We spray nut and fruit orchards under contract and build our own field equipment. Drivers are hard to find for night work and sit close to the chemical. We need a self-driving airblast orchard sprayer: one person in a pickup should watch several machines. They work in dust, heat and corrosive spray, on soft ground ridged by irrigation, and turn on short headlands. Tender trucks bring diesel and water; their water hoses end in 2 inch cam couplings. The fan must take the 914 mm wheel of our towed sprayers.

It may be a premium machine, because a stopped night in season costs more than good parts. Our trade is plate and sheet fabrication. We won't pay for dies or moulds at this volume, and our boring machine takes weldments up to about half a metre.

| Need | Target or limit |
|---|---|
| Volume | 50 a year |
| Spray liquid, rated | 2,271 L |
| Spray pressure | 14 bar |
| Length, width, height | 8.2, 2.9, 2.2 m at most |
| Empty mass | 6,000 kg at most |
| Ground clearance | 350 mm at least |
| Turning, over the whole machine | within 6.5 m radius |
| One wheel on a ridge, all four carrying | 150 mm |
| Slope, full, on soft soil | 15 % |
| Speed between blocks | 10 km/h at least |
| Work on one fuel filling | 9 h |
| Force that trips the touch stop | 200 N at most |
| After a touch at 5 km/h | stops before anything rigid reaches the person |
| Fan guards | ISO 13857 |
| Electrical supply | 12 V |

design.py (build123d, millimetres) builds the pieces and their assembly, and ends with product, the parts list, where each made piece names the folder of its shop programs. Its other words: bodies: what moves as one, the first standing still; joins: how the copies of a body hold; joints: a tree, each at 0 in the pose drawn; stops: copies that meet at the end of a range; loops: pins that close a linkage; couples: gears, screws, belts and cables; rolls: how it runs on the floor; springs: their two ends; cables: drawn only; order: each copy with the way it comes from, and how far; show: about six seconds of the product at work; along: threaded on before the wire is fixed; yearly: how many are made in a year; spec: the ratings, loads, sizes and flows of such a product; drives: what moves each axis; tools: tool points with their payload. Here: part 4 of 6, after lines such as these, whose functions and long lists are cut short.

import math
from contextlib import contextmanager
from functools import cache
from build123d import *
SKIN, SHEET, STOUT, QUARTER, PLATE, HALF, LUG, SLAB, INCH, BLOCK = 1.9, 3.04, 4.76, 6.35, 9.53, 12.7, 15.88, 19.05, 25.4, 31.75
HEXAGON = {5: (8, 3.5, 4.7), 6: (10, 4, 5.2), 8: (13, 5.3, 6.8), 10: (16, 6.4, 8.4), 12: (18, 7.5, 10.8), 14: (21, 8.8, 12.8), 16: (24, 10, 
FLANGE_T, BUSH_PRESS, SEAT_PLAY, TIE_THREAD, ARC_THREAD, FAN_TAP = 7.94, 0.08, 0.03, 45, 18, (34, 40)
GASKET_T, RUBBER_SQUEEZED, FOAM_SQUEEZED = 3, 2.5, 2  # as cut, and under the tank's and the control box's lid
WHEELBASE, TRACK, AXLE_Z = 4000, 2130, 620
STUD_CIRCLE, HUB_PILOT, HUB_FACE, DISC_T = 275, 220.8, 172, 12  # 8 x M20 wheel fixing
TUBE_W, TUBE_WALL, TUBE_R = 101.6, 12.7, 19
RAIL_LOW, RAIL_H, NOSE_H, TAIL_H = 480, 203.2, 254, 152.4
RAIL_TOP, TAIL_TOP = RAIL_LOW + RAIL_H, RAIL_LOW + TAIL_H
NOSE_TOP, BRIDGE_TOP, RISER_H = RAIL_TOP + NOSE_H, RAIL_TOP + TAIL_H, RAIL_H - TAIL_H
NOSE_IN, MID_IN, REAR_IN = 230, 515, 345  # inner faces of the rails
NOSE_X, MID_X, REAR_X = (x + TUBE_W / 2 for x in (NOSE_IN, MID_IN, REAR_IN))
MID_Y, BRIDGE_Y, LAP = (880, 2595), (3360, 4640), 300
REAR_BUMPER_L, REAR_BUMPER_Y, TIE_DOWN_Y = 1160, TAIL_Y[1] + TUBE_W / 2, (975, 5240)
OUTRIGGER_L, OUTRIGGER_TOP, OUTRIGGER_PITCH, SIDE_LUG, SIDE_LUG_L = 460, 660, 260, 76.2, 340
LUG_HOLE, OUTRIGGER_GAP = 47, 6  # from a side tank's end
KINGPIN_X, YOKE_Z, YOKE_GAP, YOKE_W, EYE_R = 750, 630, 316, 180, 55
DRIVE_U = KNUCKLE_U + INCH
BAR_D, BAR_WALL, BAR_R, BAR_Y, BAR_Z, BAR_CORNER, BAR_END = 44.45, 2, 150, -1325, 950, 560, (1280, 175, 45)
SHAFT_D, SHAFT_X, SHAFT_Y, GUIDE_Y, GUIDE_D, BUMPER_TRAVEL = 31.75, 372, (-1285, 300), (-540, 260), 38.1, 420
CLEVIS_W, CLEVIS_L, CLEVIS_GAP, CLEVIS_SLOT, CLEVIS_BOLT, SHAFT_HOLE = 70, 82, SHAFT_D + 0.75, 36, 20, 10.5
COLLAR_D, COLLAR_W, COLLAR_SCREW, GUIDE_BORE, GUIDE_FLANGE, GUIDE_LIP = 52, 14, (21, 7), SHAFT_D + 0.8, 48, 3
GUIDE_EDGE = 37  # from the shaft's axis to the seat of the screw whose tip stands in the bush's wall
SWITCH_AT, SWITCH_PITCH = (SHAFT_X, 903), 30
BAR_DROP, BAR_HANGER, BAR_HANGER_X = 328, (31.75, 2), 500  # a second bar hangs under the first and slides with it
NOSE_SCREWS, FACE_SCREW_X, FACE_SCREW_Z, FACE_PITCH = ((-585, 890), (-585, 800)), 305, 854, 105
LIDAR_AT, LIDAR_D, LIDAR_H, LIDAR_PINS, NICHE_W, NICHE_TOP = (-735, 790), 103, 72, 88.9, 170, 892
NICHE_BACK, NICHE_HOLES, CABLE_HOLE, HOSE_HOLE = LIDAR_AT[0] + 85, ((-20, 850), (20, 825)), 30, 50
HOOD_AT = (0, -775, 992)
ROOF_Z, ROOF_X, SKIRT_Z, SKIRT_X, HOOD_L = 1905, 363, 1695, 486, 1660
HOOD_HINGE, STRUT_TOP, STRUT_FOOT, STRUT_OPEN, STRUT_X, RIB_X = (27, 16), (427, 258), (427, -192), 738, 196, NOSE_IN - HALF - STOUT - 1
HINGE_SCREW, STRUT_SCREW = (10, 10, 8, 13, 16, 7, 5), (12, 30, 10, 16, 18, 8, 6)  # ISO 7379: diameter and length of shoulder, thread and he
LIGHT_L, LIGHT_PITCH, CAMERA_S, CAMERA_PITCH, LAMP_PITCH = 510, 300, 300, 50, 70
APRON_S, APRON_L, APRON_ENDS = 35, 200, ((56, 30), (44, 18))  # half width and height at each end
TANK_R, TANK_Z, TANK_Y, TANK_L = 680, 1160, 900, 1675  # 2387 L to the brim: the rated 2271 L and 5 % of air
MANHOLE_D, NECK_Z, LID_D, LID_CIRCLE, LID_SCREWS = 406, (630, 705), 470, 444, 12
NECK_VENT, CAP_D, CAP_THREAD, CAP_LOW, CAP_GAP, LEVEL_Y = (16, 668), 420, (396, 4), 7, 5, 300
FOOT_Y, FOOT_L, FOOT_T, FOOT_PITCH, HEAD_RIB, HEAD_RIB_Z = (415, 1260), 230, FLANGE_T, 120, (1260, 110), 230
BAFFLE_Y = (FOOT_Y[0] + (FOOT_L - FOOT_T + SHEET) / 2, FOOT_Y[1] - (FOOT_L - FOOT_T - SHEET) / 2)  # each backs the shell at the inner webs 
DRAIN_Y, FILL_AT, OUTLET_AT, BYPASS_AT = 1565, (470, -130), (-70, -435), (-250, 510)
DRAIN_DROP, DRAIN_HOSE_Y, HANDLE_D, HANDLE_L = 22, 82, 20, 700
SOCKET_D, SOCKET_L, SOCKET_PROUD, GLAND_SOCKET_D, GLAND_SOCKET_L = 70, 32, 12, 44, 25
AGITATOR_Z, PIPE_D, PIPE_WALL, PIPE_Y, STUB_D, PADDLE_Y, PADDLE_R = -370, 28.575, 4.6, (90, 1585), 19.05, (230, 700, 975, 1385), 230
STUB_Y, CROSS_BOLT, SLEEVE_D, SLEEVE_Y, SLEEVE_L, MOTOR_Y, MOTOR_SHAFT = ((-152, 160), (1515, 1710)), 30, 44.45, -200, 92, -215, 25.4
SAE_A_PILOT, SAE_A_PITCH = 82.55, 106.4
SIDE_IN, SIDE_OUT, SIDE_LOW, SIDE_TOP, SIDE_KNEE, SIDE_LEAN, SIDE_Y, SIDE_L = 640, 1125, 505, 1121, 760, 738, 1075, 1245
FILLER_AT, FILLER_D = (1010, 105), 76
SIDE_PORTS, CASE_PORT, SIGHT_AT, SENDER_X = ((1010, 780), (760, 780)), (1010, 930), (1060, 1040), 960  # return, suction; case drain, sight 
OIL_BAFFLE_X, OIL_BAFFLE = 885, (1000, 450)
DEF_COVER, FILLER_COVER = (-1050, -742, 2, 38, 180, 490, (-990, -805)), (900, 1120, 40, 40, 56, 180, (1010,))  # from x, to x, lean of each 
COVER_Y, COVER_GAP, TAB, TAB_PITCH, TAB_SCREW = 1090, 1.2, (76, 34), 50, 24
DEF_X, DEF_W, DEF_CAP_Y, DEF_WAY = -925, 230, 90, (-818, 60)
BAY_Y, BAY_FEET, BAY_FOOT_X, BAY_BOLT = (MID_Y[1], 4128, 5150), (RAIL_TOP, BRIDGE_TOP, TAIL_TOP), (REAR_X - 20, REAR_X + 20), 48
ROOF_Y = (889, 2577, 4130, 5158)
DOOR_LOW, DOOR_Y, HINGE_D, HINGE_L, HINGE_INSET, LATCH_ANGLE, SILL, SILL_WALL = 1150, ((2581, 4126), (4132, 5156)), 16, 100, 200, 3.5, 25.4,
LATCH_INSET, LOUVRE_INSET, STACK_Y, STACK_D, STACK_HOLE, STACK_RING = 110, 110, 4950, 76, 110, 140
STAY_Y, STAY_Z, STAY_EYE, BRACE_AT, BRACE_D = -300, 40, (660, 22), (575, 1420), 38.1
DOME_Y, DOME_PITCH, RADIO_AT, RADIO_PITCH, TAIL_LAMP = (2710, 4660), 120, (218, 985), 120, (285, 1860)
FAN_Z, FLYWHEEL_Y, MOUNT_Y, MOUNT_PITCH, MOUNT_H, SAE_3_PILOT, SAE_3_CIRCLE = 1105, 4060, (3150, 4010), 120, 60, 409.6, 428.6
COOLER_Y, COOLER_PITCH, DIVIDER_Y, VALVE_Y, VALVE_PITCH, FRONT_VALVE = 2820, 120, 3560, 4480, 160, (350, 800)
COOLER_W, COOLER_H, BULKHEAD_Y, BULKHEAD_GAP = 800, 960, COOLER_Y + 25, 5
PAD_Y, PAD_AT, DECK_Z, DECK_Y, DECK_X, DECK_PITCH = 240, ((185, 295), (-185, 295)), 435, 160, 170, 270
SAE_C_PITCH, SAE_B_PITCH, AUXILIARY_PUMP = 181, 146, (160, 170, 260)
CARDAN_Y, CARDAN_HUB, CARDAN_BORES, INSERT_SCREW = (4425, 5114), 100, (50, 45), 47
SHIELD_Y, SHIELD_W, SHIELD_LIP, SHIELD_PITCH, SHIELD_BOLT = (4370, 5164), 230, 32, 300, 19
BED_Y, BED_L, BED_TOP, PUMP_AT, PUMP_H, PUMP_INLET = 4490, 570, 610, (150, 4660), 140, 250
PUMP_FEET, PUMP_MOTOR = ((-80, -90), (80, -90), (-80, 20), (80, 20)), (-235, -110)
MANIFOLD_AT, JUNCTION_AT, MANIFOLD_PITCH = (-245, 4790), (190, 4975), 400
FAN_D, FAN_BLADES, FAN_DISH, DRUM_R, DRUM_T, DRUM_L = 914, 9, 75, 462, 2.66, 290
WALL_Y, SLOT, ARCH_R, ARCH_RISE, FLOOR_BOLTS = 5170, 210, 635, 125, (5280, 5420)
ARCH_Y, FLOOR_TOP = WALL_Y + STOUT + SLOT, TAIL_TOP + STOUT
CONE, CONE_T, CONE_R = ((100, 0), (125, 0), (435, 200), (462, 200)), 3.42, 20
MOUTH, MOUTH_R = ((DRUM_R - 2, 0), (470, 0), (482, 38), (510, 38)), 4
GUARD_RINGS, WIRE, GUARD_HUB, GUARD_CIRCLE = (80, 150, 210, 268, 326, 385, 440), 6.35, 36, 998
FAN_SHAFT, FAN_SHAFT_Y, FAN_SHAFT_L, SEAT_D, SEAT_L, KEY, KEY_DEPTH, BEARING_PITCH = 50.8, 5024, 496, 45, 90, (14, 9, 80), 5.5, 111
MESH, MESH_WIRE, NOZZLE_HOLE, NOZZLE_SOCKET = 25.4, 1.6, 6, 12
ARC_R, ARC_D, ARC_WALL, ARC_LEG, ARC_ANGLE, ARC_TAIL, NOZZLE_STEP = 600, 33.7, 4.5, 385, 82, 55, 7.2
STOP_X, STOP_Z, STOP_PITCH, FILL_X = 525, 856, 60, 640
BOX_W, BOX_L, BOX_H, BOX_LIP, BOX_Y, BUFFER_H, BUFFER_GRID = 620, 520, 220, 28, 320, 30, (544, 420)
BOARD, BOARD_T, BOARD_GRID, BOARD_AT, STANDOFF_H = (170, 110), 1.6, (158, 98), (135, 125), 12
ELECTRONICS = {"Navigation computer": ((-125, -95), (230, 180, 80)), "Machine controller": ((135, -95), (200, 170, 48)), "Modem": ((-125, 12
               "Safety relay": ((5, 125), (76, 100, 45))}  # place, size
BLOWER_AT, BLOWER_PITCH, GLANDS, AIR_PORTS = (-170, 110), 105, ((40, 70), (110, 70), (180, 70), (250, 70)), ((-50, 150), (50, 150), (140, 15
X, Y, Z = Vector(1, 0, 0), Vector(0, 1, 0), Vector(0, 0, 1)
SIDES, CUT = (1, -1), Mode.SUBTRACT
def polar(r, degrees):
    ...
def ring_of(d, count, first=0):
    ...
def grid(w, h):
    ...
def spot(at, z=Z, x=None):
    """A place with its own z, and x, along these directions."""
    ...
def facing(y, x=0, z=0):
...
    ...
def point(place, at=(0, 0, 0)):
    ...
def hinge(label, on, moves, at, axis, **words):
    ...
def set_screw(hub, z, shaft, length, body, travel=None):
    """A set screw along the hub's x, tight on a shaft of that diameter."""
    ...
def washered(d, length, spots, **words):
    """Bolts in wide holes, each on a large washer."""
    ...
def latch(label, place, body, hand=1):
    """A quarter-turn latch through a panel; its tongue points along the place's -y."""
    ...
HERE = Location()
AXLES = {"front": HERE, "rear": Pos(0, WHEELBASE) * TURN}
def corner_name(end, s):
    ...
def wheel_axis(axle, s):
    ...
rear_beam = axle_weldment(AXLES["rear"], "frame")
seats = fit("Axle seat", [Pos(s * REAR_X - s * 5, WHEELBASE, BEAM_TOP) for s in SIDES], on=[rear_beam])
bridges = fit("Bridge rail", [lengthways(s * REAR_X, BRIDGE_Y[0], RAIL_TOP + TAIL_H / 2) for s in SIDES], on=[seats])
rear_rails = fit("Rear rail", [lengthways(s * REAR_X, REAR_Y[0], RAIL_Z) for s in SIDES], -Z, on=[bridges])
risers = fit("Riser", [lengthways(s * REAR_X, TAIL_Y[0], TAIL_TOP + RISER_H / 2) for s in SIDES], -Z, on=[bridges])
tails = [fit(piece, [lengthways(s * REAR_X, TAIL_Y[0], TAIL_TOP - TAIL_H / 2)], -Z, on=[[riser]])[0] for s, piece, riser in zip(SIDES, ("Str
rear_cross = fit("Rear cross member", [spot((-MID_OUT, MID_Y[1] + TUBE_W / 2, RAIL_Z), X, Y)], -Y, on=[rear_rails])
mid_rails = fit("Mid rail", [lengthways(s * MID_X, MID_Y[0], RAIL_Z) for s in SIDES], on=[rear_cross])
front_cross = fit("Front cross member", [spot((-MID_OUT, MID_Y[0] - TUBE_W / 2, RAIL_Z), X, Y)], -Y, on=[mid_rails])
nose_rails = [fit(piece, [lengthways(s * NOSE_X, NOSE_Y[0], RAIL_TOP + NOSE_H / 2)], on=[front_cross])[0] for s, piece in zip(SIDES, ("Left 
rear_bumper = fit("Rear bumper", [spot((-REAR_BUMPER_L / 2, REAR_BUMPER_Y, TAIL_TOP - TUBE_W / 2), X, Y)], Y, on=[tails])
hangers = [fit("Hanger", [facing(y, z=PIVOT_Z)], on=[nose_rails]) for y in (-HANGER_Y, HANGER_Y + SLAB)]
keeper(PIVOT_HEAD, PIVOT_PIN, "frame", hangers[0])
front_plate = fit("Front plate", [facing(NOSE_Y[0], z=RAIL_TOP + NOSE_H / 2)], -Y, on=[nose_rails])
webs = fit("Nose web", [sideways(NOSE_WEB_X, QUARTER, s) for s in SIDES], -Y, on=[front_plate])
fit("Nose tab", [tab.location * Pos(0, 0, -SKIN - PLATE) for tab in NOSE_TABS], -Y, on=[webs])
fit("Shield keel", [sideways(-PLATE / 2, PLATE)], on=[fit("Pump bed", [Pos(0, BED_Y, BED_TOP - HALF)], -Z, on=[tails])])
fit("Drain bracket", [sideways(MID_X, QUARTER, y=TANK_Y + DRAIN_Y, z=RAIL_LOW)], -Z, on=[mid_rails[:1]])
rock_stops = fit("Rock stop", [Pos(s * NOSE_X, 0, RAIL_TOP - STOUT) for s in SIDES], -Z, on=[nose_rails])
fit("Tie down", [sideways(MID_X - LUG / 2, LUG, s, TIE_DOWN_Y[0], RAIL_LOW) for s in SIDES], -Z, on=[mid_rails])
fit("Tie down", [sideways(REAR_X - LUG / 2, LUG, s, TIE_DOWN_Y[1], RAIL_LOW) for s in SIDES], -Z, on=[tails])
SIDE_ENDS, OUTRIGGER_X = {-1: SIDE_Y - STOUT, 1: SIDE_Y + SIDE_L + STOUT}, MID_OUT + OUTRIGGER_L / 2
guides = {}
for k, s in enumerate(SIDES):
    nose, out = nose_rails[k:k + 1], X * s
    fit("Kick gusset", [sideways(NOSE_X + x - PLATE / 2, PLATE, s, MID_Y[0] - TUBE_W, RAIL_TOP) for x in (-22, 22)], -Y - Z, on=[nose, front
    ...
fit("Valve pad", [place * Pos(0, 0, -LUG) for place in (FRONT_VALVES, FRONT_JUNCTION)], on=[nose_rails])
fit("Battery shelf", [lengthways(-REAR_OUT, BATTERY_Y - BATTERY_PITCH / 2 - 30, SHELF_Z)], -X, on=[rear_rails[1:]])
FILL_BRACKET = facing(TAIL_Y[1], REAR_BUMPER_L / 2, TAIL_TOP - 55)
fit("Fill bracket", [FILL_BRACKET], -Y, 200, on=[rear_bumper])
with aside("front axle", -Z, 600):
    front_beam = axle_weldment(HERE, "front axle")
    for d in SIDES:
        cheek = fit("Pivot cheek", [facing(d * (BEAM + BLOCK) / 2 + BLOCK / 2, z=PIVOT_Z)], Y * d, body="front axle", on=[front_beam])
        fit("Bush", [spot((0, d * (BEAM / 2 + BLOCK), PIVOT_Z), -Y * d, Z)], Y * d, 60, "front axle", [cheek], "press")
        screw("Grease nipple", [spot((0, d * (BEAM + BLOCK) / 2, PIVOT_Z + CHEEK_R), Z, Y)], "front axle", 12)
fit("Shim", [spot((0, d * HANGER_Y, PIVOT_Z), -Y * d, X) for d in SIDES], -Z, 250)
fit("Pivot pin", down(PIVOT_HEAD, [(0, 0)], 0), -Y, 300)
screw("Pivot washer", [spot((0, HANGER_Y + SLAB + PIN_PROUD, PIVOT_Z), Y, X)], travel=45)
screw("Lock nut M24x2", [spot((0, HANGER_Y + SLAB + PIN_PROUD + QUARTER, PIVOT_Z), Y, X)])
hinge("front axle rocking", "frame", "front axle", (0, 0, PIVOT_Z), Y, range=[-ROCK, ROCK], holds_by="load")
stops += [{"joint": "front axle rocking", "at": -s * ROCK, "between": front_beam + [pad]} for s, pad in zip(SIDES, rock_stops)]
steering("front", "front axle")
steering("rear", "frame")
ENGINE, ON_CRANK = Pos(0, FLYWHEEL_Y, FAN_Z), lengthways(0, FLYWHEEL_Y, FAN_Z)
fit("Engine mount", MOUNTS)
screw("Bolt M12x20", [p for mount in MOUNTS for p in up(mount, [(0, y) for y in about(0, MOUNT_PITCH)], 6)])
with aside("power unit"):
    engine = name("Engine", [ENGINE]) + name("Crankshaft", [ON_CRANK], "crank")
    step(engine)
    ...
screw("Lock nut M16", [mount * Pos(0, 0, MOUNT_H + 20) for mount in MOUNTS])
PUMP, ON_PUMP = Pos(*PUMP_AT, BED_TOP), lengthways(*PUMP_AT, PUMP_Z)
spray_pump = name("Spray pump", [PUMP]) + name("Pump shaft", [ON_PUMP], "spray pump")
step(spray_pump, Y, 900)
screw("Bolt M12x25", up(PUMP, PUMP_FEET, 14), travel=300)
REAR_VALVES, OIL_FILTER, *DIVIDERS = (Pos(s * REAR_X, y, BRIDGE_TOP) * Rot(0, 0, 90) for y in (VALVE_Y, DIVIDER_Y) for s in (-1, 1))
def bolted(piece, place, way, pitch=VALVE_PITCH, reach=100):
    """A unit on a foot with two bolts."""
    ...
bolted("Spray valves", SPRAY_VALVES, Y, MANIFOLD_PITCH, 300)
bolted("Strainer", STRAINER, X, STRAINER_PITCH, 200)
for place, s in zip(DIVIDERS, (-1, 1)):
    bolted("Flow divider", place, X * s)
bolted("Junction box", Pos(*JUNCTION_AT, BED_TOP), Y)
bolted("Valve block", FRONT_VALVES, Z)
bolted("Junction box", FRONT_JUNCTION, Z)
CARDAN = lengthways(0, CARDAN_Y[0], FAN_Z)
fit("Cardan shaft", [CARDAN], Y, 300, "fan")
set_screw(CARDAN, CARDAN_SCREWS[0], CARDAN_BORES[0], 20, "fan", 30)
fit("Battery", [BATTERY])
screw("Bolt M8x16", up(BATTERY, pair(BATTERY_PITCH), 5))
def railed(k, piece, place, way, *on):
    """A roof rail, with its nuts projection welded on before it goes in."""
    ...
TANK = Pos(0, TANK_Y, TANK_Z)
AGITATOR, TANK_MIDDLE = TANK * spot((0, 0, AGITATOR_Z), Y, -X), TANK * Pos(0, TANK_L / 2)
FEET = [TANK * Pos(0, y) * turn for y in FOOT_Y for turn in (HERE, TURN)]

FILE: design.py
with aside("spray tank"):
    bottom = fit("Tank bottom", [TANK])
    DRAIN = TANK * Pos(0, DRAIN_Y, -TANK_R - DRAIN_DROP)
    fit("Drain valve", [DRAIN], -Z, 60, on=[bottom])
    heads = [fit(piece, [TANK * facing(y)], on=[bottom])[0] for piece, y in (("Front head", STOUT), ("Rear head", TANK_L))]
    glands = [AGITATOR * Pos(0, 0, STOUT) * Rot(180, 0, 0), AGITATOR * Pos(0, 0, TANK_L - STOUT)]
    for place, head in zip(glands, heads):
        fit("Gland socket", [place], axis_of(place), 60, on=[[head]])
    FILL, OUTLET, BYPASS = (TANK * lengthways(x, TANK_L + SOCKET_PROUD, z) for x, z in (FILL_AT, OUTLET_AT, BYPASS_AT))
    sockets = fit("Tank socket", [p * Pos(0, 0, -SOCKET_L) for p in (FILL, OUTLET)], Y, 60, on=[heads[1:]])
    fit("Gland socket", [BYPASS * Pos(0, 0, -GLAND_SOCKET_L)], Y, 60, on=[heads[1:]])
    fit("Dip pipe", [spot(point(OUTLET, (0, 0, -SOCKET_L)), X, -Y)], -Y, 300, on=[sockets[1:]])
    with aside("paddle shaft"):
        pipe = fit("Agitator pipe", [AGITATOR * Pos(0, 0, PIPE_Y[0])], body="agitator")
        for k in (1, 0, 2, 3):
            fit(("Left paddle", "Right paddle")[k % 2], [AGITATOR * Pos(0, 0, PADDLE_Y[k]) * Rot(0, 0, 90 * k)], Y * (1 if k > 1 else -1), 700, "agitator", [pipe])
    for piece, ends, way in zip(("Front stub", "Rear stub"), STUB_Y, (-Y, Y)):
        fit(piece, [AGITATOR * Pos(0, 0, ends[0])], way, 330, "agitator")
    CROSS = [AGITATOR * Pos(0, 0, y) * Rot(-90, 0, 0) for y in (PIPE_Y[0] + CROSS_BOLT, PIPE_Y[1] - CROSS_BOLT)]
    screw("Bolt M6x40", [p * Pos(0, 0, PIPE_D / 2) for p in CROSS], "agitator")
    screw("Lock nut M6", [q for p in CROSS for q in down(p, [(0, 0)], -PIPE_D / 2)], "agitator", 12)
    for head, turn in zip(heads, (HERE, TURN)):
        fit("Head rib", [TANK_MIDDLE * turn * Pos(0, STOUT - TANK_L / 2, z - STOUT / 2) for z in (-HEAD_RIB_Z, HEAD_RIB_Z)], -X, 1400, on=[[head]])
    baffles = fit("Baffle", [TANK * facing(y) for y in BAFFLE_Y], travel=1300)
    sides = [fit("Tank side", [TANK_MIDDLE * turn * Pos(0, -TANK_L / 2)], X * s, 700, on=[bottom, heads, baffles])[0] for s, turn in zip(SIDES, (HERE, TURN))]
    crowns = fit("Head crown", [TANK * facing(y) for y in (STOUT, TANK_L)], on=[heads])
    top = fit("Tank top", [TANK], on=[sides, crowns])
    neck = fit("Manhole neck", [TANK_MIDDLE * spot((0, 0, NECK_Z[0]), -Y, X)], on=[top])
    LID, LEVEL = TANK_MIDDLE * Pos(0, 0, NECK_Z[1]), TANK * Pos(0, LEVEL_Y, TANK_R + SOCKET_PROUD)
    fit("Gland socket", [LEVEL * Pos(0, 0, -GLAND_SOCKET_L)], Z, 60, on=[top])
    fit("Manhole flange", [LID], on=[neck])
    for k, s in enumerate(SIDES):
        feet = fit("Tank foot", FEET[k::2], X * s - Z, on=[sides[k:k + 1]])
        fit("Tank pad", [foot * Pos(MID_X, 0, FOOT_Z - HALF) for foot in FEET[k::2]], -Z, on=[feet])
        railed(0, "Tank roof rail", TANK_MIDDLE * (HERE, TURN)[k], Z, sides[k:k + 1])
        fit("Latch keeper", [level(SKIRT_X - 1.5, TANK_Y, HOOD_AT[2] + 64.3, STOUT, s), level(SKIRT_X + 18, TANK_Y, HOOD_AT[2] - STOUT + 0.05, STOUT, s)], -Y, on=[heads[:1]])
    fit("Motor bracket", [TANK * Pos(0, 0, AGITATOR_Z)], -Y, on=[heads[:1]])
    GLAND = glands[0] * Pos(0, 0, GLAND_SOCKET_L)
    order[-1].append({"put": name("Gland body", [GLAND]) + name("Packing", [GLAND]) + name("Packing nut", [GLAND]), "from": [0, -1, 0], "travel": 500})
    screw("Rear bearing", [glands[1] * Pos(0, 0, GLAND_SOCKET_L)], travel=60)
    fit("Coupling sleeve", [AGITATOR * Pos(0, 0, SLEEVE_Y)], -Y, 200, "agitator")
    AGITATOR_MOTOR = TANK * spot((0, MOTOR_Y, AGITATOR_Z), -Y, X)
    agitator_motor = name("Agitator motor", [AGITATOR_MOTOR]) + name("Agitator motor shaft", [AGITATOR_MOTOR], "agitator")
    step(agitator_motor, -Y, 200)
    screw("Bolt M12x40", up(AGITATOR_MOTOR, pair(SAE_A_PITCH), 14))
    screw("Lock nut M12", down(AGITATOR_MOTOR, pair(SAE_A_PITCH), -STOUT))
    CROSS = [AGITATOR * Pos(0, 0, SLEEVE_Y + y) * Rot(-90, 0, 0) for y in SLEEVE_BOLTS]
    screw("Bolt M6x55", [p * Pos(0, 0, SLEEVE_D / 2) for p in CROSS], "agitator")
    screw("Lock nut M6", [q for p in CROSS for q in down(p, [(0, 0)], -SLEEVE_D / 2)], "agitator", 12)
    fit("Lid gasket", [LID * Pos(0, 0, FLANGE_T + (RUBBER_SQUEEZED - GASKET_T) / 2)])
    LID_RING = LID * Pos(0, 0, FLANGE_T + RUBBER_SQUEEZED)
    fit("Lid ring", [LID_RING])
    screw("Bolt M8x16", up(LID_RING, ring_of(LID_CIRCLE, LID_SCREWS), STOUT))
    screw("Tank lid", [LID_RING], "tank lid", 100)
    screw("Level sensor", [LEVEL])
    screw("Outlet valve", [OUTLET])
    screw("Bypass hose tail", [BYPASS])
washered(12, 220, [p for foot in FEET for p in down(foot, [(MID_X, y) for y in about(0, FOOT_PITCH)], RAIL_LOW - TANK_Z)])
screw("Drain handle", [DRAIN * spot((55, 0, 0), X, -Y)], travel=HANDLE_L + 40)
joints.append({"name": "tank lid", "type": "screw", "on": "frame", "moves": "tank lid", "at": point(LID_RING), "axis": [0, 0, 1], "pitch": CAP_THREAD[1], "range": [0, 1440], "comes_out": True})
COOLER = Pos(0, COOLER_Y, RAIL_TOP)
fit("Cooler", [COOLER], travel=1200)
screw("Bolt M12x20", up(COOLER, grid(2 * REAR_X, COOLER_PITCH), 8))

# 5. Oil tank on the left, fuel tank on the right
for s, turn, label, cover_piece, cover_size in ((1, HERE, "oil tank", "Filler cover", FILLER_COVER), (-1, TURN, "fuel tank", "DEF cover", DEF_COVER)):
    middle, lid = Pos(0, SIDE_Y + SIDE_L / 2) * turn, Pos(0, COVER_Y, SIDE_TOP)
    tabs = [lid * spot((x, y, 0), Y * d, -X * d) for x in cover_size[6] for d, y in ((-1, SKIN + QUARTER), (1, cover_size[5] - SKIN - QUARTER))]
    ports = [spot((s * x, SIDE_ENDS[1] + 20, z), Y, X) for x, z in SIDE_PORTS]
    case_port, sight = (spot((s * x, SIDE_ENDS[1] + SOCKET_PROUD, z), Y, X) for x, z in (CASE_PORT, SIGHT_AT))
    sender, drain = (middle * spot((SENDER_X, 0, z), way, X) for z, way in ((SIDE_TOP + SOCKET_PROUD, Z), (SIDE_LOW + STOUT - GLAND_SOCKET_L, -Z)))
    with aside(label, X * s, 700):
        wrap = fit("Side tank wrap", [middle * facing(0)])
        for place in (sender, drain):
            fit("Gland socket", [place * Pos(0, 0, -GLAND_SOCKET_L)], axis_of(place), 60, on=[wrap])
        inner = fit("Oil baffle", [sideways(OIL_BAFFLE_X, SHEET, y=SIDE_Y + SIDE_L, z=SIDE_LOW + STOUT)], -X, on=[wrap]) if s > 0 else []
        wall = fit("Side tank wall", [middle * facing(0)], -X * s, on=[wrap])
        for d, piece in ((-1, "Side tank front"), (1, "Side tank back")):
            with aside(f"{label} {piece.split()[-1]}", Y * d, 400):
                end = fit(piece, [upright(0, SIDE_ENDS[d] - STOUT * (d > 0), 0, STOUT, s)], Y * d)
                fit("Side tank lug", [spot((s * OUTRIGGER_X - d * SIDE_LUG_L / 2, SIDE_ENDS[d], OUTRIGGER_TOP), X * d, Y * d)], Y * d, on=[end])
                if d > 0:
                    sockets = fit("Tank socket", [p * Pos(0, 0, -SOCKET_L) for p in ports], Y, 60, on=[end])
                    fit("Gland socket", [p * Pos(0, 0, -GLAND_SOCKET_L) for p in (case_port, sight)], Y, 60, on=[end])
                if d > 0 and s > 0:
                    fit("Dip pipe", [spot(point(p, (0, 0, -SOCKET_L)), X, -Y) for p in ports], -Y, 300, on=[sockets])
            join(end, wrap + wall + inner * (d > 0))
        filler = middle * Pos(FILLER_AT[0], FILLER_AT[1] - SIDE_L / 2, SIDE_TOP)
        fit("Filler neck", [filler], on=[wrap])
        fit("Cover tab", tabs, on=[wrap])
        fit("Filler cap", [filler])
        screw("Tank hose tail" if s > 0 else "Fuel hose tail", ports, travel=70)
        screw("Case hose tail" if s > 0 else "Drain plug", [case_port])
        screw("Drain plug", [drain])
        screw("Sight glass", [sight])
        screw("Level sender", [sender], travel=SIDE_TOP - SIDE_LOW)
        if s < 0:
            fit("Cover tab", [lid * sideways(DEF_X + DEF_W / 2 + 1, QUARTER, y=200)], on=[wrap])  # a chock
            fit("DEF tank", [lid], on=[wrap], how="rests")
            with aside("DEF cover"):
                fit("Cover grommet", [lid * lengthways(DEF_WAY[0], DEF_COVER[5], DEF_WAY[1])], Y, 20, on=[fit(cover_piece, [lid])], how="snap")
                screw("Amber lamp", [lid * DEF_LAMP.location])
                screw("Lamp nut", down(lid * DEF_LAMP.location, [(0, 0)], -SKIN), travel=16)
        else:
            fit(cover_piece, [lid])
        screw("Button screw M6x10", [p for tab in tabs for p in up(tab, [(x, TAB_SCREW) for x in about(0, TAB_PITCH)], QUARTER + SKIN)])
    lugs = [(s * x, y + LUG_HOLE * d) for d, y in SIDE_ENDS.items() for x in about(OUTRIGGER_X, OUTRIGGER_PITCH)]
    washered(12, 40, up(HERE, lugs, OUTRIGGER_TOP + QUARTER))
    screw("Lock nut M12", down(HERE, lugs, OUTRIGGER_TOP - TUBE_WALL))

# 6. The fan, its housing and the drive line's shield
FAN, ARCS = lengthways(0, 0, FAN_Z), both_sides(facing(0, z=FAN_Z + ARCH_RISE))
on_fan = lambda y: FAN * Pos(0, 0, y)
CONE_Y, MOUTH_Y = WALL_Y + STOUT + CONE[-1][1], ARCH_Y + DRUM_L + SKIN
GUARD_Y = MOUTH_Y + MOUTH[-1][1]
ARCS = [Pos(0, ARCH_Y - SLOT / 2) * place for place in ARCS]
with aside("fan housing", path=[[0, 135, 0], [0, 0, 1400]]):
    floor = fit("Fan floor", [Pos(0, WALL_Y - 8, TAIL_TOP)])
    fan_wall = fit("Fan wall", [on_fan(WALL_Y)], on=[floor])
    fit("Brace boss", [facing(WALL_Y, s * BRACE_AT[0], BRACE_AT[1]) for s in SIDES], -Y, on=[fan_wall])
    BEARINGS = [on_fan(WALL_Y + STOUT + LUG) * Rot(180, 0, 0), on_fan(CONE_Y - LUG)]  # their plates lie inside the deflector
    fit("Bearing plate", BEARINGS[:1], Y, on=[fan_wall])
    with aside("deflector", Y, 400):
        cone = fit("Deflector", [on_fan(CONE_Y) * Rot(180, 0, 0)], Y)
        fit("Bearing plate", BEARINGS[1:], -Y, on=[cone])
    join(cone, fan_wall)
    for s, place in zip(SIDES, ARCS):
        supports = []
        for vane in [on_fan(WALL_Y + STOUT) * at for at in VANES[-s]]:
            with aside(f"vane {len(places.get('Vane', [])) + 1}", Y, 400):
                supports += fit("Vane", [vane], Y)
                join(screw("Weld nut", down(vane, VANE_LIP_HOLES, SLOT - SHEET), travel=220), supports[-1:])
        join(supports, fan_wall)
        with aside(f"spray arc {len(places.get('Spray arc', [])) + 1}", X * s + Z, 900):
            arc = fit("Spray arc", [place], Y)
            join(screw("Nozzle socket", [place * spot(at, out, Z) for at, out in NOZZLES], travel=20), arc)
            screw("Arc plug", [place * spot(ARC_END, ARC_WAY, Z)])
        join(arc, supports)
    with aside("fan arch", Y, 400):
        fan_arch = fit("Fan arch", [on_fan(ARCH_Y)], Y, on=[floor])
        fit("Outlet screen", [on_fan(ARCH_Y - MESH_WIRE)], -Y, on=[fan_arch])
    screw("Button screw M6x16", up(on_fan(ARCH_Y), VANE_HOLES, STOUT))
    drums = [fit("Drum half", [Pos(0, ARCH_Y, FAN_Z) * Rot(0, -turn, 0)], Y, on=[fan_arch])[0] for turn in (22.5, 202.5)]
    join(drums[:1], drums[1:])
    for turn in (0, 45, 90, 135, 180, 225, 315):
        out = Vector(polar(1, turn)[0], 0, polar(1, turn)[1])
        fit("Drum gusset", [spot(Vector(0, ARCH_Y + STOUT, FAN_Z) + out * (DRUM_R + DRUM_T), out.cross(Y), out) * Pos(0, 0, -SHEET / 2)], Y, on=[fan_arch, [drums[not 22.5 < turn < 202.5]]])
    fit("Fan mouth", [on_fan(MOUTH_Y)], Y, on=[drums])
    for place in BEARINGS:
        step(name("Bearing housing", [place * Pos(0, 0, LUG)]) + name("Bearing insert", [place * Pos(0, 0, LUG)], "fan"), axis_of(place))
        screw("Bolt M14x35", up(place, grid(BEARING_PITCH, BEARING_PITCH), LUG + 18))
    SHAFT = on_fan(FAN_SHAFT_Y)
    fan_shaft = fit("Fan shaft", [SHAFT], Y, 700, "fan")
    for place, z in zip(BEARINGS, KEY_Z):
        set_screw(place, LUG + INSERT_SCREW, FAN_SHAFT, 8, "fan")
        fit("Key", [SHAFT * keyway(z).location], Z, 30, "fan", [fan_shaft], "press")
    step([n for piece in ("Fan", "Fan bush") for n in name(piece, [SHAFT * Pos(0, 0, FAN_SHAFT_L - SEAT_L)], "fan")], Y)
    screw("Fan washer", [SHAFT * Pos(0, 0, FAN_SHAFT_L + 1)], "fan")
    screw("Bolt M16x35", [SHAFT * Pos(0, 0, FAN_SHAFT_L + 1 + QUARTER)], "fan")
    with aside("guard", Y, 200):  # resistance welded at each crossing
        rim = fit("Guard rim", [on_fan(GUARD_Y)], Y)
        spokes = fit("Guard spoke", [on_fan(GUARD_Y + SHEET + WIRE / 2) * Rot(0, 0, 45 * k) * spot((SPOKE[0], 0, 0), X, Y) for k in range(8)], Y, on=[rim])
        fit("Inlet screen", [on_fan(GUARD_Y + SHEET - MESH_WIRE)], -Y, on=[spokes])
        fit("Guard hub", [on_fan(GUARD_Y + SHEET + WIRE)], Y, on=[spokes])
        for letter in "ABCDEFG":
            fit(f"Guard ring {letter}", [on_fan(GUARD_Y + SHEET + 1.5 * WIRE)], Y, on=[spokes])
    screw("Button screw M6x16", up(on_fan(GUARD_Y), ring_of(GUARD_CIRCLE, 4, 22.5), SHEET))
    screw("Lock nut M6", down(on_fan(GUARD_Y), ring_of(GUARD_CIRCLE, 4, 22.5), -SKIN), travel=12, lots=4)
    fit("Hose grommet", [Pos(s * ARC_R, ARCH_Y - SLOT / 2, FLOOR_TOP) for s in SIDES], Z, 20, on=[floor], how="snap")
    screw("Arc hose tail", [place * spot((ARC_R, -ARC_LEG, 0), -Y, X) for place in ARCS], lots=2)
    screw("Nozzle", [place * spot(at + out * NOZZLE_SOCKET, out, out.cross(Z) * s) for s, place in zip(SIDES, ARCS) for at, out in NOZZLES], travel=60)
set_screw(CARDAN, CARDAN_SCREWS[1], CARDAN_BORES[1], 20, "fan", 30)
screw("Bolt M12x20", up(HERE, [(s * REAR_X, y) for s in SIDES for y in FLOOR_BOLTS], FLOOR_TOP), lots=2)
SHIELD = [Pos(0, sum(SHIELD_Y) / 2, FAN_Z) * turn for turn in (HERE, TURN)]
for place, s in zip(SHIELD, SIDES):
    fit("Shield half", [place], X * s, 700)
for v, grip, length in ((1, SKIN, 16), (-1, PLATE / 2 + SKIN, 25)):
    row = [spot((0, y, FAN_Z + v * (SHIELD_W / 2 + SHIELD_BOLT)), X, Y) for y in SHIELD_HOLES]
    screw(f"Button screw M6x{length}", [p * Pos(0, 0, grip) for p in row])
    screw("Lock nut M6", [q for p in row for q in down(p, [(0, 0)], -grip)], travel=14)
bolted("Valve block", REAR_VALVES, -X)
bolted("Oil filter", OIL_FILTER, X)
STAND = Pos(STOP_X, REAR_BUMPER_Y, TAIL_TOP)
STOP_BOX = Pos(STOP_X, REAR_BUMPER_Y - 100, STOP_Z)
fit("Stop stand", [STAND])
screw("Bolt M8x20", up(STAND, pair(STOP_PITCH), PLATE))
step(name("Stop box", [STOP_BOX]) + name("Stop button", [STOP_BOX * spot((0, 78, 95), Y, X)]) + name("Reset button", [STOP_BOX * spot((72, 0, 95), X, Y)]))
screw("Button screw M6x20", down(STOP_BOX, pair(STOP_PITCH), -PLATE))
FILL_VALVE = spot(point(FILL_BRACKET, (FILL_X - REAR_BUMPER_L / 2, 85, 0)), Y, X) * Rot(0, 0, 180) * Rot(0, 0, 90)
screw("Fill valve", [FILL_VALVE], travel=200)
screw("Fill valve nut", down(FILL_VALVE, [(0, 0)], -PLATE), travel=100)

# 7. The engine bay's cage with its doors
EAVE_FROM_HINGE = EAVE_AT - Vector(HINGE_X, HINGE_Z)
DOOR_OPEN = round(math.degrees(math.atan2(EAVE_FROM_HINGE.Y, EAVE_FROM_HINGE.X) - math.acos(((TANK_R + HINGE_D / 2) ** 2 + EAVE_FROM_HINGE.length ** 2 - TANK_R ** 2)
                                                                                         / (2 * (TANK_R + HINGE_D / 2) * EAVE_FROM_HINGE.length))) + 180 - HINGE_ANGLE, 2)
BAY_FRAMES = [Pos(0, BAY_Y[0], TANK_Z), Pos(0, BAY_Y[1], TANK_Z), Pos(0, BAY_Y[2] + STOUT, TANK_Z) * TURN]
DOOR_STAYED = round(STAY_ANGLE - math.degrees(math.atan2(EYE_FROM_HINGE.Y, EYE_FROM_HINGE.X)), 2)
with aside("engine bay"):
    frames = [fit(piece, [place])[0] for piece, place in zip(("Front bay frame", "Middle bay frame", "Rear bay frame"), BAY_FRAMES)]
    rails = {(k, s): railed(k + 1, piece, Pos(0, sum(rail_span(k + 1)) / 2, TANK_Z) * turn, X * s + Z, frames[k:k + 2])
             for k, piece in enumerate(("Engine roof rail", "Rear roof rail")) for s, turn in zip(SIDES, (HERE, TURN))}
    bulkhead = fit("Bulkhead", [facing(BULKHEAD_Y + SKIN, z=TANK_Z)], -Z, 900, on=[rails[0, 1] + rails[0, -1]])
    for piece, (d, (x, z)) in zip(("Cover grommet", "Water grommet", "Cable grommet"), BULKHEAD_WAYS):
        fit(piece, [lengthways(x, BULKHEAD_Y + SKIN, z)], Y, 20, on=[bulkhead], how="snap")
    for k, (sill_piece, roof_piece) in enumerate((("Front sill", "Engine roof"), ("Rear sill", "Rear roof"))):
        for s, turn in zip(SIDES, (HERE, TURN)):
            length, label = BAY_Y[k + 1] - BAY_Y[k] - STOUT, f"{('engine', 'rear')[k]} {'left' if s > 0 else 'right'} door"
            sill = fit(sill_piece, [Pos(0, BAY_Y[k + 1] - length / 2, TANK_Z) * turn * lengthways(SILL_X, -length / 2, SILL_Z)], X * s, on=[frames[k:k + 2]])
            middle = Pos(0, sum(DOOR_Y[k]) / 2, TANK_Z) * turn
            pivot = middle * spot((SILL_X - SILL, STAY_Y, SILL_Z + STAY_Z), X, Y)
            fit("Stay lug", [pivot * Pos(0, 0, -HALF)], Z, 100, on=[sill])
            stay = fit("Door stay", [pivot * Pos(0, 0, (HINGE_SCREW[1] - PLATE) / 2)], Z, 100, f"{label} stay")
            screw("Hinge screw", [pivot])
            with aside(label, path=[[0, 0, 25], [400 * s, 0, 0]]):
                panel = fit("Rear door" if k else "Left engine door" if s > 0 else "Right engine door", [middle], X * s, body=label)
                at = radial(STAY_EYE[0], STAY_EYE[1], STAY_Y - 10)
                door_eye = fit("Door eye", [middle * spot(at.origin, -Y, at.z_dir)], -X * s, 100, label, [panel])
                latches = {f"{label} latch {n}": 90 for n in (1, 2)}
                for title, y in zip(latches, about(0, span(DOOR_Y[k]) - 2 * LATCH_INSET)):
                    latch(title, middle * radial(TANK_R, LATCH_ANGLE, y).location, label)
            for d in SIDES:
                barrel, socket = (middle * spot((HINGE_X, d * (span(DOOR_Y[k]) / 2 - HINGE_INSET), HINGE_Z), Y * d, (x, 0, z))
                                  for x, z in (polar(1, 90 + HINGE_FLANK), polar(1, HINGE_ANGLE - 90 - HINGE_FLANK)))
                halves = name("Hinge pin half", [barrel]), name("Hinge socket half", [socket], label)
                step(halves[0] + halves[1], X * s + Z, 100)
                join(halves[0], rails[k, s])
                join(halves[1], panel)
            hinge(label, "frame", label, point(barrel), -Y * s, range=[0, DOOR_OPEN], holds_by="hand", after=latches)  # lifted by hand, and then held by its stay
            hinge(f"{label} stay", "frame", f"{label} stay", point(pivot), X * s, range=[0, 90], holds_by="hand", after={**latches, label: DOOR_STAYED})
            stops += [{"joint": f"{label} stay", "at": at, "between": stay + other} for at, other in ((0, sill), (90, door_eye))]
            stops += [{"joint": label, "at": 0, "between": panel + sill}, {"joint": label, "at": DOOR_OPEN, "between": panel + [f"{roof_piece}-1"]}]
washered(10, 20, [p for place, foot in zip(BAY_FRAMES, BAY_FEET) for p in up(place, [(s * x, BAY_BOLT) for s in SIDES for x in about(REAR_X, span(BAY_FOOT_X))], foot + STOUT - TANK_Z)], lots=6)
screw("Bolt M10x16", [facing(BAY_Y[2], s * BRACE_AT[0], BRACE_AT[1]) for s in SIDES])
screw("Inlet valve", [FILL], travel=100)

# 8. The control box
BOX = Pos(0, BOX_Y, NOSE_TOP + BUFFER_H)
DECK = BOX * Pos(0, 0, SKIN + HEXAGON[8][2] + QUARTER)
BOX_ENDS = [BOX * turn * Pos(0, BOX_L / 2) for turn in (TURN, HERE)]
on_box_end = lambda k, points: [BOX_ENDS[k] * spot((x, SKIN, z), Y, X) for x, z in points]
BLOWER = on_box_end(1, [BLOWER_AT])[0]
screw("Buffer", up(BOX, grid(*BUFFER_GRID), -BUFFER_H))
with aside("control box", travel=400):
    box_body = fit("Box body", [BOX])
    for piece, place, d in zip(("Box front", "Box back"), BOX_ENDS, (-1, 1)):
        fit(piece, [place], Y * d, on=[box_body])
    GLAND_SPOTS = on_box_end(0, AIR_PORTS) + on_box_end(1, GLANDS)
    screw("Cable gland", GLAND_SPOTS)
    screw("Gland nut", [q for p in GLAND_SPOTS for q in down(p, [(0, 0)], -SKIN)], travel=16)
    fit("Filter fan", [BLOWER], Y)
    screw("Button screw M5x10", down(BLOWER, grid(BLOWER_PITCH, BLOWER_PITCH), -SKIN))
screw("Nut M8", up(BOX, grid(*BUFFER_GRID), SKIN))
with aside("electronics", travel=400):
    fit("Mounting plate", [DECK * Pos(0, 0, -QUARTER)])
    for piece, (at, size) in ELECTRONICS.items():
        fit(piece, up(DECK, [at], 0))
    screw("Cap screw M5x10", up(DECK, UNIT_HOLES, 4))
    screw("Standoff", up(DECK, BOARD_HOLES, 0))
    fit("Stop board", up(DECK, [BOARD_AT], STANDOFF_H))
    screw("Cap screw M4x8", up(DECK, BOARD_HOLES, STANDOFF_H + BOARD_T))
screw("Nut M8", up(DECK, grid(*BUFFER_GRID), 0))
fit("Box gasket", [BOX * Pos(0, 0, BOX_H + (FOAM_SQUEEZED - GASKET_T) / 2)])
fit("Box lid", [BOX * Pos(0, 0, BOX_H + FOAM_SQUEEZED)])
screw("Button screw M6x16", up(BOX, BOX_SCREWS, BOX_H + FOAM_SQUEEZED + SHEET))
screw("Lock nut M6", down(BOX, BOX_SCREWS, BOX_H - SKIN), travel=12, lots=len(BOX_SCREWS))

# 9. Roof and hood
for k, piece in enumerate(("Tank roof", "Engine roof", "Rear roof")):
    panel_at = Pos(0, ROOF_Y[k], TANK_Z)
    antenna = Pos(*RADIO_AT, ROOF_Z) if k == 0 else Pos(0, DOME_Y[k - 1], ROOF_Z)
    with aside(piece.lower(), travel=500):
        panel = fit(piece, [panel_at])
        if k == 2:
            fit("Roof end", [facing(ROOF_Y[3] - 1, z=TANK_Z)], Y, on=[panel])
            fit("Stack ring", [Pos(0, STACK_Y, ROOF_Z)], on=[panel])
            TAIL_LAMPS = [spot((s * TAIL_LAMP[0], ROOF_Y[3] - 1, TAIL_LAMP[1]), Y, X) for s in SIDES]
            screw("Tail lamp", TAIL_LAMPS)
            screw("Lamp nut", [q for p in TAIL_LAMPS for q in down(p, [(0, 0)], -SKIN)], travel=16)
        fit("Satellite antenna" if k else "Radio antenna", [antenna])
        screw("Button screw M6x10", down(antenna, pair(DOME_PITCH if k else RADIO_PITCH), -SKIN))
    screw("Button screw M6x12", [Pos(0, 0, TANK_Z) * skirt_plane(s).location * Pos(y, s * rise) for s in SIDES for y, rise in roof_screws(k)])
HOOD = Pos(*HOOD_AT)
LIGHT, CAMERA = HOOD * HOOD_FRONT.location, HOOD * HOOD_TOP.location * Pos(0, CAMERA_S)
HOOD_AXIS = Vector(*HOOD_AT) + Vector(0, *HOOD_HINGE)
REACHES = [math.dist(end, HOOD_HINGE) for end in (STRUT_TOP, STRUT_FOOT)]
strut_angle = lambda length: math.degrees(math.acos((REACHES[0] ** 2 + REACHES[1] ** 2 - length ** 2) / (2 * REACHES[0] * REACHES[1])))
HOOD_OPEN = round(strut_angle(STRUT_OPEN) - strut_angle(math.dist(STRUT_TOP, STRUT_FOOT)), 3)
hinge("hood", "frame", "hood", HOOD_AXIS, X, range=[0, HOOD_OPEN], holds_by="hand", after={"left hood latch": 90, "right hood latch": 90})  # its gas springs hold it open
across_hood = lambda s, x, at, way=-1: HOOD * spot((s * x, *at), X * s * way, Y)
struts = {}

with aside("hood", path=[[0, -100, 0], [0, 0, 1500]]):
    hood = fit("Hood", [HOOD * HOOD_TOP.location], body="hood")
    hood_sides = [fit(piece, [HOOD], X * s - Z, body="hood", on=[hood])[0] for s, piece in zip(SIDES, ("Left hood side", "Right hood side"))]
    fit("Hood lip", [LIGHT * Pos(0, 0, -SKIN)], -Y, body="hood", on=[hood])
    ribs = fit("Hood rib", [HOOD * sideways(RIB_X, STOUT, s) for s in SIDES], Y - Z, body="hood", on=[hood])
    fit("Hood bow", [HOOD * HOOD_BOW], Y, body="hood", on=[hood, ribs])
    fit("Camera apron", [HOOD * HOOD_TOP.location * Pos(0, APRON_S)], body="hood", on=[hood])
    light = name("Light bar", [LIGHT], "hood") + name("Light lens", [LIGHT], "hood")
    step(light, axis_of(LIGHT))
    join(light[1:], light[:1], "glue")
    step(name("Camera", [CAMERA], "hood") + name("Camera lens", [spot(CAMERA.position + Vector(0, -39, 24), -Y, X)], "hood"), axis_of(CAMERA))
    screw("Button screw M6x10", down(LIGHT, pair(LIGHT_PITCH), -SKIN) + down(CAMERA, pair(CAMERA_PITCH), -SKIN), "hood")
    for s, side in zip(SIDES, ("left", "right")):
        screw("Side lamp", [HOOD * LAMP_PLANES[s].location], "hood", 100)
        screw("Button screw M5x10", down(HOOD * LAMP_PLANES[s].location, pair(LAMP_PITCH), -SKIN), "hood")
        plane = HOOD_LATCHES[s]
        latch(f"{side} hood latch", HOOD * spot(plane.origin, plane.z_dir, plane.x_dir.cross(plane.z_dir)), "hood", -s)
        ends = [HOOD * spot((s * STRUT_X, *at), X, -Z) for at in (STRUT_TOP, STRUT_FOOT)]
        struts[s] = name("Strut tube", ends[:1], f"{side} strut tube") + name("Strut rod", ends[1:], f"{side} strut rod")
        step(struts[s], -X * s, 100)
        screw("Strut screw", [across_hood(s, RIB_X, STRUT_TOP)], "hood", 55)
        screw("Nut M10", [across_hood(s, RIB_X + STOUT, STRUT_TOP, 1)], "hood", 20)
        hinge(f"{side} strut", "hood", f"{side} strut tube", point(ends[0]), X)
        joints.append({"name": f"{side} strut stroke", "type": "slide", "on": f"{side} strut tube", "moves": f"{side} strut rod", "at": point(ends[1]), "axis": [0, 0, -1]})
        loops.append({"between": [f"{side} strut rod", "frame"], "at": point(ends[1]), "axis": [1, 0, 0]})
for s in SIDES:
    screw("Hinge screw", [across_hood(s, NOSE_IN - HALF, HOOD_HINGE)])
    screw("Strut screw", [across_hood(s, NOSE_IN - SLAB, STRUT_FOOT)], travel=55)
stops += [{"joint": "hood", "at": 0, "between": [hood_sides[0], "Latch keeper-2"]}, {"joint": "hood", "at": HOOD_OPEN, "between": struts[1]}]

# 10. Nose, bumpers and wheels
LIDAR = Pos(0, *LIDAR_AT)
with aside("nose", -Y, 500):
    nose_plate = fit("Nose plate", [HERE], -Y)
    cheeks = fit("Shelf cheek", [sideways(NICHE_W / 2 - SKIN, SKIN, s) for s in SIDES], -Y, on=[nose_plate])
    fit("Lidar shelf", [HERE], -Y, on=[cheeks])
    with aside("niche", Y, 400):
        niche = fit("Lidar niche", [HERE], Y)
        fit("Niche ear", [ear.location * Pos(0, 0, -SKIN - QUARTER) for ear in NICHE_EARS], -Y, on=[niche])
    screw("Button screw M6x10", [ear.location for ear in NICHE_EARS])
    fit("Cable grommet", [spot((x, NICHE_BACK, z), Y, X) for x, z in NICHE_HOLES], Y, 20, on=[niche], how="snap")
    order[-1].append({"put": name("Lidar", [LIDAR]) + name("Lidar window", [LIDAR]), "path": [[0, 0, 4], [0, -400, 0]]})
    screw("Button screw M6x10", down(LIDAR, [(0, 0)], -SKIN))
screw("Button screw M8x12", [spot((s * NOSE_SIDE, *at), X * s, Y) for s in SIDES for at in NOSE_SCREWS])
screw("Button screw M8x12", [p for tab in NOSE_TABS for p in up(tab.location, FACE_SCREWS, 0)])
on_shaft = lambda s, y: lengthways(s * SHAFT_X, y, BAR_Z)
collar = lambda s, y: on_shaft(s, y) * Rot(0, 0, 90 * s)  # its screw faces outward
COLLAR_Y, springs = GUIDE_Y[0] + SLAB + GUIDE_LIP, []
for s in SIDES:
    front_bush = fit("Guide bush", [spot((s * SHAFT_X, GUIDE_Y[0] + SLAB, BAR_Z), -Y, X * s)], Y, 60, on=[guides[s][:1]], how="press")
    fit("Guide bush", [spot((s * SHAFT_X, GUIDE_Y[1], BAR_Z), Y, X * s)], -Y, 60, on=[guides[s][1:]], how="press")
    screw("Cap screw M6x20", [spot((s * (SHAFT_X + GUIDE_EDGE), y + SLAB / 2, BAR_Z), X * s, Y) for y in GUIDE_Y])
    switch = lengthways(s * SWITCH_AT[0], GUIDE_Y[0] + SLAB, SWITCH_AT[1])
    fit("Bumper switch", [switch], Y, 100)
    screw("Cap screw M5x30", up(switch, pair(SWITCH_PITCH), 20))
    spring = fit("Bumper spring", [on_shaft(s, COLLAR_Y + COLLAR_W)], X * s, 200)
    springs.append({"copy": spring[0], "from": ["frame", point(on_shaft(s, GUIDE_Y[1] - GUIDE_LIP))], "to": ["bumper", point(on_shaft(s, COLLAR_Y + COLLAR_W))]})
    fit("Shaft collar", [collar(s, COLLAR_Y)], X * s, 200, "bumper")
BAR = spot((0, BAR_Y, BAR_Z), (0, -BAR_END[2], BAR_END[1]), X)
LOW_BAR = Pos(0, 0, -BAR_DROP) * BAR
with aside("bumper", -Y, 1000):
    lower_bar = fit("Bumper bar", [LOW_BAR], body="bumper")
    bar_hangers = fit("Bar hanger", [Pos(s * BAR_HANGER_X, BAR_Y, BAR_Z - BAR_DROP) for s in SIDES], body="bumper", on=[lower_bar])
    bumper_bar = fit("Bumper bar", [BAR], body="bumper", on=[bar_hangers])
    CLEVISES = [Pos(s * SHAFT_X, BAR_Y, BAR_Z) for s in SIDES]
    fit("Clevis cheek", [place * Pos(0, 0, z) for place in CLEVISES for z in (CLEVIS_GAP / 2, -CLEVIS_GAP / 2 - QUARTER)], Y, body="bumper", on=[bumper_bar])
    shafts = fit("Bumper shaft", [on_shaft(s, SHAFT_Y[0]) for s in SIDES], Y, body="bumper")
    for face, piece in ((up, "Bolt M10x60"), (down, "Lock nut M10")):
        seats = [p for place in CLEVISES for p in face(place, [(0, CLEVIS_PIN)], (CLEVIS_GAP / 2 + QUARTER) * (1 if face is up else -1))]
        screw("Washer M10", seats, "bumper")
        screw(piece, [p * Pos(0, 0, 2) for p in seats], "bumper")
    for tube, at in ((bumper_bar, BAR), (lower_bar, LOW_BAR)):
        join(screw("Bar cap", [at * spot((s * BAR_END[0], BAR_SWEEP, 0), (s * (BAR_END[0] - BAR_CORNER), BAR_SWEEP, 0), (-BAR_SWEEP, s * (BAR_END[0] - BAR_CORNER), 0)) for s in SIDES], "bumper"), tube)
    stop_collars = fit("Shaft collar", [collar(s, GUIDE_Y[0] - BUMPER_TRAVEL - COLLAR_W) for s in SIDES], Y, 1350, "bumper")
screw("Cap screw M6x16", [place * spot((*COLLAR_SCREW, COLLAR_W / 2), Y, X) for place in places["Shaft collar"]], "bumper")
join(["Shaft collar-1", "Shaft collar-2"] + stop_collars, shafts, "clamp")
joints.append({"name": "bumper", "type": "slide", "on": "frame", "moves": "bumper", "at": point(on_shaft(1, GUIDE_Y[0])), "axis": [0, 1, 0], "range": [0, BUMPER_TRAVEL]})
stops += [{"joint": "bumper", "at": 0, "between": ["Shaft collar-2"] + front_bush}, {"joint": "bumper", "at": BUMPER_TRAVEL, "between": stop_collars[:1] + guides[1][:1]}]
for end, axle in AXLES.items():
    for s in SIDES:
        wheel, drive = f"{corner_name(end, s)} wheel", wheel_axis(axle, s)
        tyre = name("Tyre", [spot(point(drive, (0, 0, WHEEL_OUT)), X, Y)], wheel)
        step(name("Rim", [drive * Pos(0, 0, WHEEL_OUT)], wheel) + tyre, axis_of(drive), 600)
        screw("Wheel nut", up(drive, ring_of(STUD_CIRCLE, 8), HUB_FACE + DISC_T), wheel, 40)
        wheels.append([wheel, tyre[0]])

hinge("fan", "frame", "fan", point(SHAFT), Y)
hinge("crank", "frame", "crank", point(ENGINE), Y)
hinge("spray pump", "frame", "spray pump", point(ON_PUMP), Y)
hinge("agitator", "frame", "agitator", point(AGITATOR), Y)
couples += [{"follows": "crank", "drive": "fan", "ratio": 1, "between": clutch, "unit": True}]
drives += [{"joint": "fan", "by": engine, "rated": 560, "peak": 750, "speed": 13200, "brake": False},  # 129 kW at 2200 rpm, 1:1
           {"joint": "spray pump", "by": spray_pump, "rated": 41, "peak": 48, "speed": 20640, "brake": False},  # 16 cc at 180 and 210 bar, 55 L/min
           {"joint": "agitator", "by": agitator_motor, "rated": 45, "peak": 60, "speed": 900, "brake": False}]  # 50 cc at 65 and 85 bar


# Hoses and cables
#
# Supply rails
#   12 V start   battery 100 Ah, 900 A, and alternator 135 A behind a 175 A fuse: starter and engine controller, on 70 mm2 leads with the block as return
#   12 V main    battery's isolator and 60 A fuse, 10 mm2 pair to the stop board, 40 A; its fuses feed
#                navigation computer 7 A (with lidar 0.7, camera 0.4 and two satellite receivers 1), modem and safety relay 1 A, filter fan 1 A,
#                machine controller 7 A (itself, junction boxes and level sensors 1.5, spray and inlet valves 1.5, spray pump 2, cooler fan 2),
#                and its second supply 7 A (two steering sections and the agitator, 2 A each)
#   12 V lamps   stop board's lamp relay, 10 A: light bar and two work lamps
#   12 V enable  10 A fuse and the safety relay's contacts, 7 A at 14 V: brake release 2.4, clutch 2.4, travel pump control 1.5, engine run signal 0.2
#   5 V          stop board's regulator, 0.1 A: both steering sensors and the four speed pickups
#   Oil          travel pump 200 L/min at 420 bar for the wheel motors; auxiliary pump 135 L/min at 210 bar for the spray pump, reduced to 160 bar in the valve blocks;
#                its return passes filter and cooler, and all case drains go straight to the tank
# Drives and inputs
#   Wheel motors      travel pump, whose control the machine controller sets; a flow divider a side; two working hoses and a drain each
#   Parking brakes    on all four wheels, set by springs; released from the rear valve block through the dividers
#   Steering          a proportional section of the front and of the rear valve block; angle sensors on the junction boxes
#   Fan               engine, through the clutch, which the rear valve block engages
#   Spray pump        auxiliary pump, through the speed valve on its motor, on the rear junction box; agitator from the front valve block
#   Levels            spray tank's sensor on the machine controller, which shuts the inlet valve at 2271 L; oil and fuel senders and inlet valve on the front junction box
#   Stop loop         two channels of the safety relay, each through both bumper switches, the rear stop button and the modem's vest receiver;
#                     either one drops the enable rail, and only the reset button on the stop box brings it back
#   The front and rear harnesses carry supply, CAN, 5 V and both stop channels to the junction boxes; the rear one also enable and reset, which bypass the controller.

cables, HOSE, RED, DUCT = [], "black rubber", "red plastic", "stainless steel"


def route(d, *way, finish=HOSE):
    """A line through these corners, bent to 3.3 diameters or to a corner's fourth number; a body's name holds for the corners after it."""
    body, corners = "frame", []
    for item in way:
        if isinstance(item, str):
            body = item
        else:
            item = tuple(item)
            corners.append((body, Vector(*item[:3]), item[3] if len(item) > 3 else 3.3 * d))
    runs = [b[1] - a[1] for a, b in zip(corners, corners[1:])]
    cuts = [0] + [c[2] * math.tan(math.radians(u.get_angle(v) / 2)) for c, u, v in zip(corners[1:], runs, runs[1:])] + [0]
    room = [min(1, run.length / (a + b + 1e-9)) for run, a, b in zip(runs, cuts, cuts[1:])]
    through = []
    for k, (body, at, r) in enumerate(corners):
        sides = [(runs[j].normalized(), s) for j, s in ((k - 1, -1), (k, 1)) if 0 <= j < len(runs)]
        for heading, s in sides:
            p = at + heading * s * cuts[k] * min(room[max(k - 1, 0):k + 1])
            if not through or math.dist(through[-1][1], p) > 1:
                through.append([body, [round(c, 1) for c in p], [round(c, 4) for c in heading]])
    cables.append({"d": d, "finish": finish, "through": through})


# To each wheel: a wrapped loop from the frame over the kingpin, and down to the motor
LOOP_X, LOOP_Y, LOOP_Z, LOOP_R, WRAP_D, LANE = 600, 150, 820, 200, 64, 24
MOTOR_X, DIVIDER_TOP = KINGPIN_X + DRIVE_U, BRIDGE_TOP + 145
SOCKET_Z, SOCKETS_Y = BED_TOP + 40, about(JUNCTION_AT[1], 96)  # on the rear junction box
FRONT_SOCKETS = NOSE_IN - LUG - 40  # their distance from the middle on the front one


def tank_gap(s, lane):
    """Forward between the spray tank and a side tank, one lane above the other."""
    z = 880 + LANE * lane
    x = (math.sqrt(TANK_R ** 2 - (TANK_Z - z) ** 2) + SIDE_IN + (SIDE_LEAN - SIDE_IN) * (z - SIDE_KNEE) / (SIDE_TOP - SIDE_KNEE)) / 2
    return [(s * x, MID_Y[1] + 150, z), (s * x, TANK_Y - 50, z)]


def wheel_lines(end, s):
    at = lambda x, y, z, *r: (*point(AXLES[end], (s * x, y, z)), *r)
    side, near, far = s if end == "front" else -s, LOOP_X - LOOP_R, LOOP_X + LOOP_R

    def loop(out, back):
        r, y = LOOP_R + out, LOOP_Y + back
        return [at(LOOP_X - r, y, LOOP_Z + r, r), f"{corner_name(end, s)} knuckle", at(LOOP_X + r, y, LOOP_Z + r, r)]

    def feed(lane, out, back):
        if end == "rear":
            return [(side * (near + back), DIVIDER_Y + 60, 920 + out)]
        gap, low = tank_gap(side, lane), 760 - LANE * lane
        z = gap[0][2]
        return [(side * REAR_X, DIVIDER_Y - 60, z), (side * REAR_X, 3380, z), (gap[0][0], 3050, z), *gap, at(near - out, 540, low), at(near - out, LOOP_Y + back, low)]

    route(WRAP_D, at(near, LOOP_Y, LOOP_Z) if end == "front" else (side * near, DIVIDER_Y + 85, 931), *loop(0, 0), at(far, LOOP_Y, LOOP_Z))
    for lane, back, port in ((1, -11, 173), (0, 11, 197)):  # working hoses
        route(21, *feed(lane, 0, back), *loop(0, back), *[at(x, y, AXLE_Z + 32) for x, y in ((far, LOOP_Y + back), (MOTOR_X - port, LOOP_Y + back), (MOTOR_X - port, 58))])
    route(14, *feed(2, -20, -9), *loop(-20, -9), at(far - 20, LOOP_Y - 9, 715), at(far - 20, 34, AXLE_Z + 39))  # case drain
    route(10, *feed(-0.7, 21, 0), *loop(21, 0), at(far + 21, LOOP_Y, 790), at(far - 5, 115, 690), at(far - 5, 50, AXLE_Z + 14))  # brake release, between the divider's bolts and the working hoses
    if end == "rear":
        start = [(130 + 30 * (side > 0), SOCKETS_Y[0], SOCKET_Z), (130 + 30 * (side > 0), 4870, SOCKET_Z), (side * 320, 4850, 635), (side * 320, 4380, 660), (side * 320, 3700, 700), (side * 320, 3620, 900), (side * (near - 10), 3660, 915)]
    else:
        y = FRONT_VALVE[0] + 40 + 12 * side
        start = [(-FRONT_SOCKETS, y, FRONT_VALVE[1] - 48), (-FRONT_SOCKETS, y, 665), (side * 360, y, 665), at(near + 20, LOOP_Y + 10, 720)]
    route(7, *start, *loop(-20, 10), at(far - 20, LOOP_Y + 10, 730), at(MOTOR_X - 110, 80, AXLE_Z + 66), at(MOTOR_X - 110, 8, AXLE_Z + 66))  # speed pickup


for end in AXLES:
    for s in SIDES:
        wheel_lines(end, s)

# Oil: tank, pumps, dividers, valve blocks, filter and cooler
PUMP_X, PUMP_HIGH, PUMP_BACK, TAILS_Y = PAD_AT[0][0], FAN_Z + PAD_AT[0][1], FLYWHEEL_Y + PAD_Y + 340, SIDE_ENDS[1] + 83
VALVE_Z, VALVE_IN, VALVE_OUT = BRIDGE_TOP + 55, 62 - REAR_X, -62 - REAR_X
AUXILIARY_SIDE, AUXILIARY_BACK, AUXILIARY_PORTS = AUXILIARY_PUMP[0] / 2 - PUMP_X, FLYWHEEL_Y + PAD_Y + AUXILIARY_PUMP[2] + 22, about(PUMP_HIGH, 0.45 * AUXILIARY_PUMP[1])
MOTOR_Y0, MOTOR_SIDE, COOLER_BACK = PUMP_AT[1] + PUMP_MOTOR[0], PUMP_AT[0] + 45, COOLER_Y + 30
RETURN, SUCTION = ((x, TAILS_Y, z) for x, z in SIDE_PORTS)
route(58, SUCTION, (760, 2640, 780), (760, 2980, 1050), (570, 3230, 1110), (500, 3600, PUMP_HIGH), (490, 4500, PUMP_HIGH), (PUMP_X + 95, 4500, PUMP_HIGH))
route(50, (PUMP_X - 95, 4480, PUMP_HIGH), (AUXILIARY_SIDE, 4480, PUMP_HIGH))
route(16, (AUXILIARY_SIDE, 4410, PUMP_HIGH + 40), (PUMP_X - 95, 4410, PUMP_HIGH + 40))  # case drains: from pump to pump, to the left divider's gallery, and to the tank
route(10, (MOTOR_SIDE, MOTOR_Y0 + 20, PUMP_Z), (240, MOTOR_Y0 + 20, PUMP_Z), (240, MOTOR_Y0 + 20, PUMP_HIGH - 100))
route(22, (PUMP_X + 95, 4420, PUMP_HIGH - 60), (355, 4420, PUMP_HIGH - 60), (355, 4330, 1000), (310, 4200, 960), (275, 4080, 860), (275, DIVIDER_Y + 110, 860), (275, DIVIDER_Y - 25, 930), (REAR_X - 48, DIVIDER_Y - 25, 930))
route(14, (48 - REAR_X, DIVIDER_Y - 25, 870), (-270, DIVIDER_Y - 25, 870), (-200, DIVIDER_Y - 25, 757), (200, DIVIDER_Y - 25, 757), (270, DIVIDER_Y - 25, 870), (REAR_X - 48, DIVIDER_Y - 25, 870))
route(32, (REAR_X + 32, DIVIDER_Y - 60, 865), (REAR_X + 32, 3450, 865), (480, 3370, 835), (520, 3250, 800), (800, 3020, 800), (CASE_PORT[0], 2800, CASE_PORT[1]), (CASE_PORT[0], SIDE_ENDS[1] + 55, CASE_PORT[1]))
for k, y in enumerate(about(DIVIDER_Y, 60)):
    port, z, turn = PUMP_HIGH + 45 - 90 * k, 1270 - 50 * k, 4790 - 10 * k
    route(28, (PUMP_X, PUMP_BACK + 22, port), (PUMP_X, turn, port), (REAR_X, turn, z), (REAR_X, y, z), (REAR_X, y, DIVIDER_TOP))
    route(28, (PUMP_X - 65, PUMP_BACK, port), (PUMP_X - 65, turn, port), (-REAR_X, turn, z), (-REAR_X, y, z), (-REAR_X, y, DIVIDER_TOP))
route(22, (-PUMP_X, AUXILIARY_BACK, AUXILIARY_PORTS[0]), (-PUMP_X, 4670, AUXILIARY_PORTS[0]), (-REAR_X + 20, 4670, 915), (-REAR_X + 20, VALVE_Y + 60, 915))  # pressure to the rear valve block
route(22, (-PUMP_X, AUXILIARY_BACK, AUXILIARY_PORTS[1]), (-PUMP_X, 4720, AUXILIARY_PORTS[1]), (-165, 4720, 1060), (-165, 4615, 850), (40, 4615, 870), (PUMP_AT[0], MOTOR_Y0 + 90, 920), (PUMP_AT[0], MOTOR_Y0 + 90, PUMP_Z + 50))  # and to the spray pump's motor
route(22, (MOTOR_SIDE, MOTOR_Y0 + 70, PUMP_Z), (275, MOTOR_Y0 + 70, PUMP_Z), (275, MOTOR_Y0 + 70, 895), (REAR_X - 45, MOTOR_Y0 + 70, 895))  # returns to the filter
route(22, (-REAR_X - 20, VALVE_Y + 60, 880), (-REAR_X - 20, 4665, 880), (REAR_X, 4665, 880), (REAR_X, VALVE_Y + 58, 880))
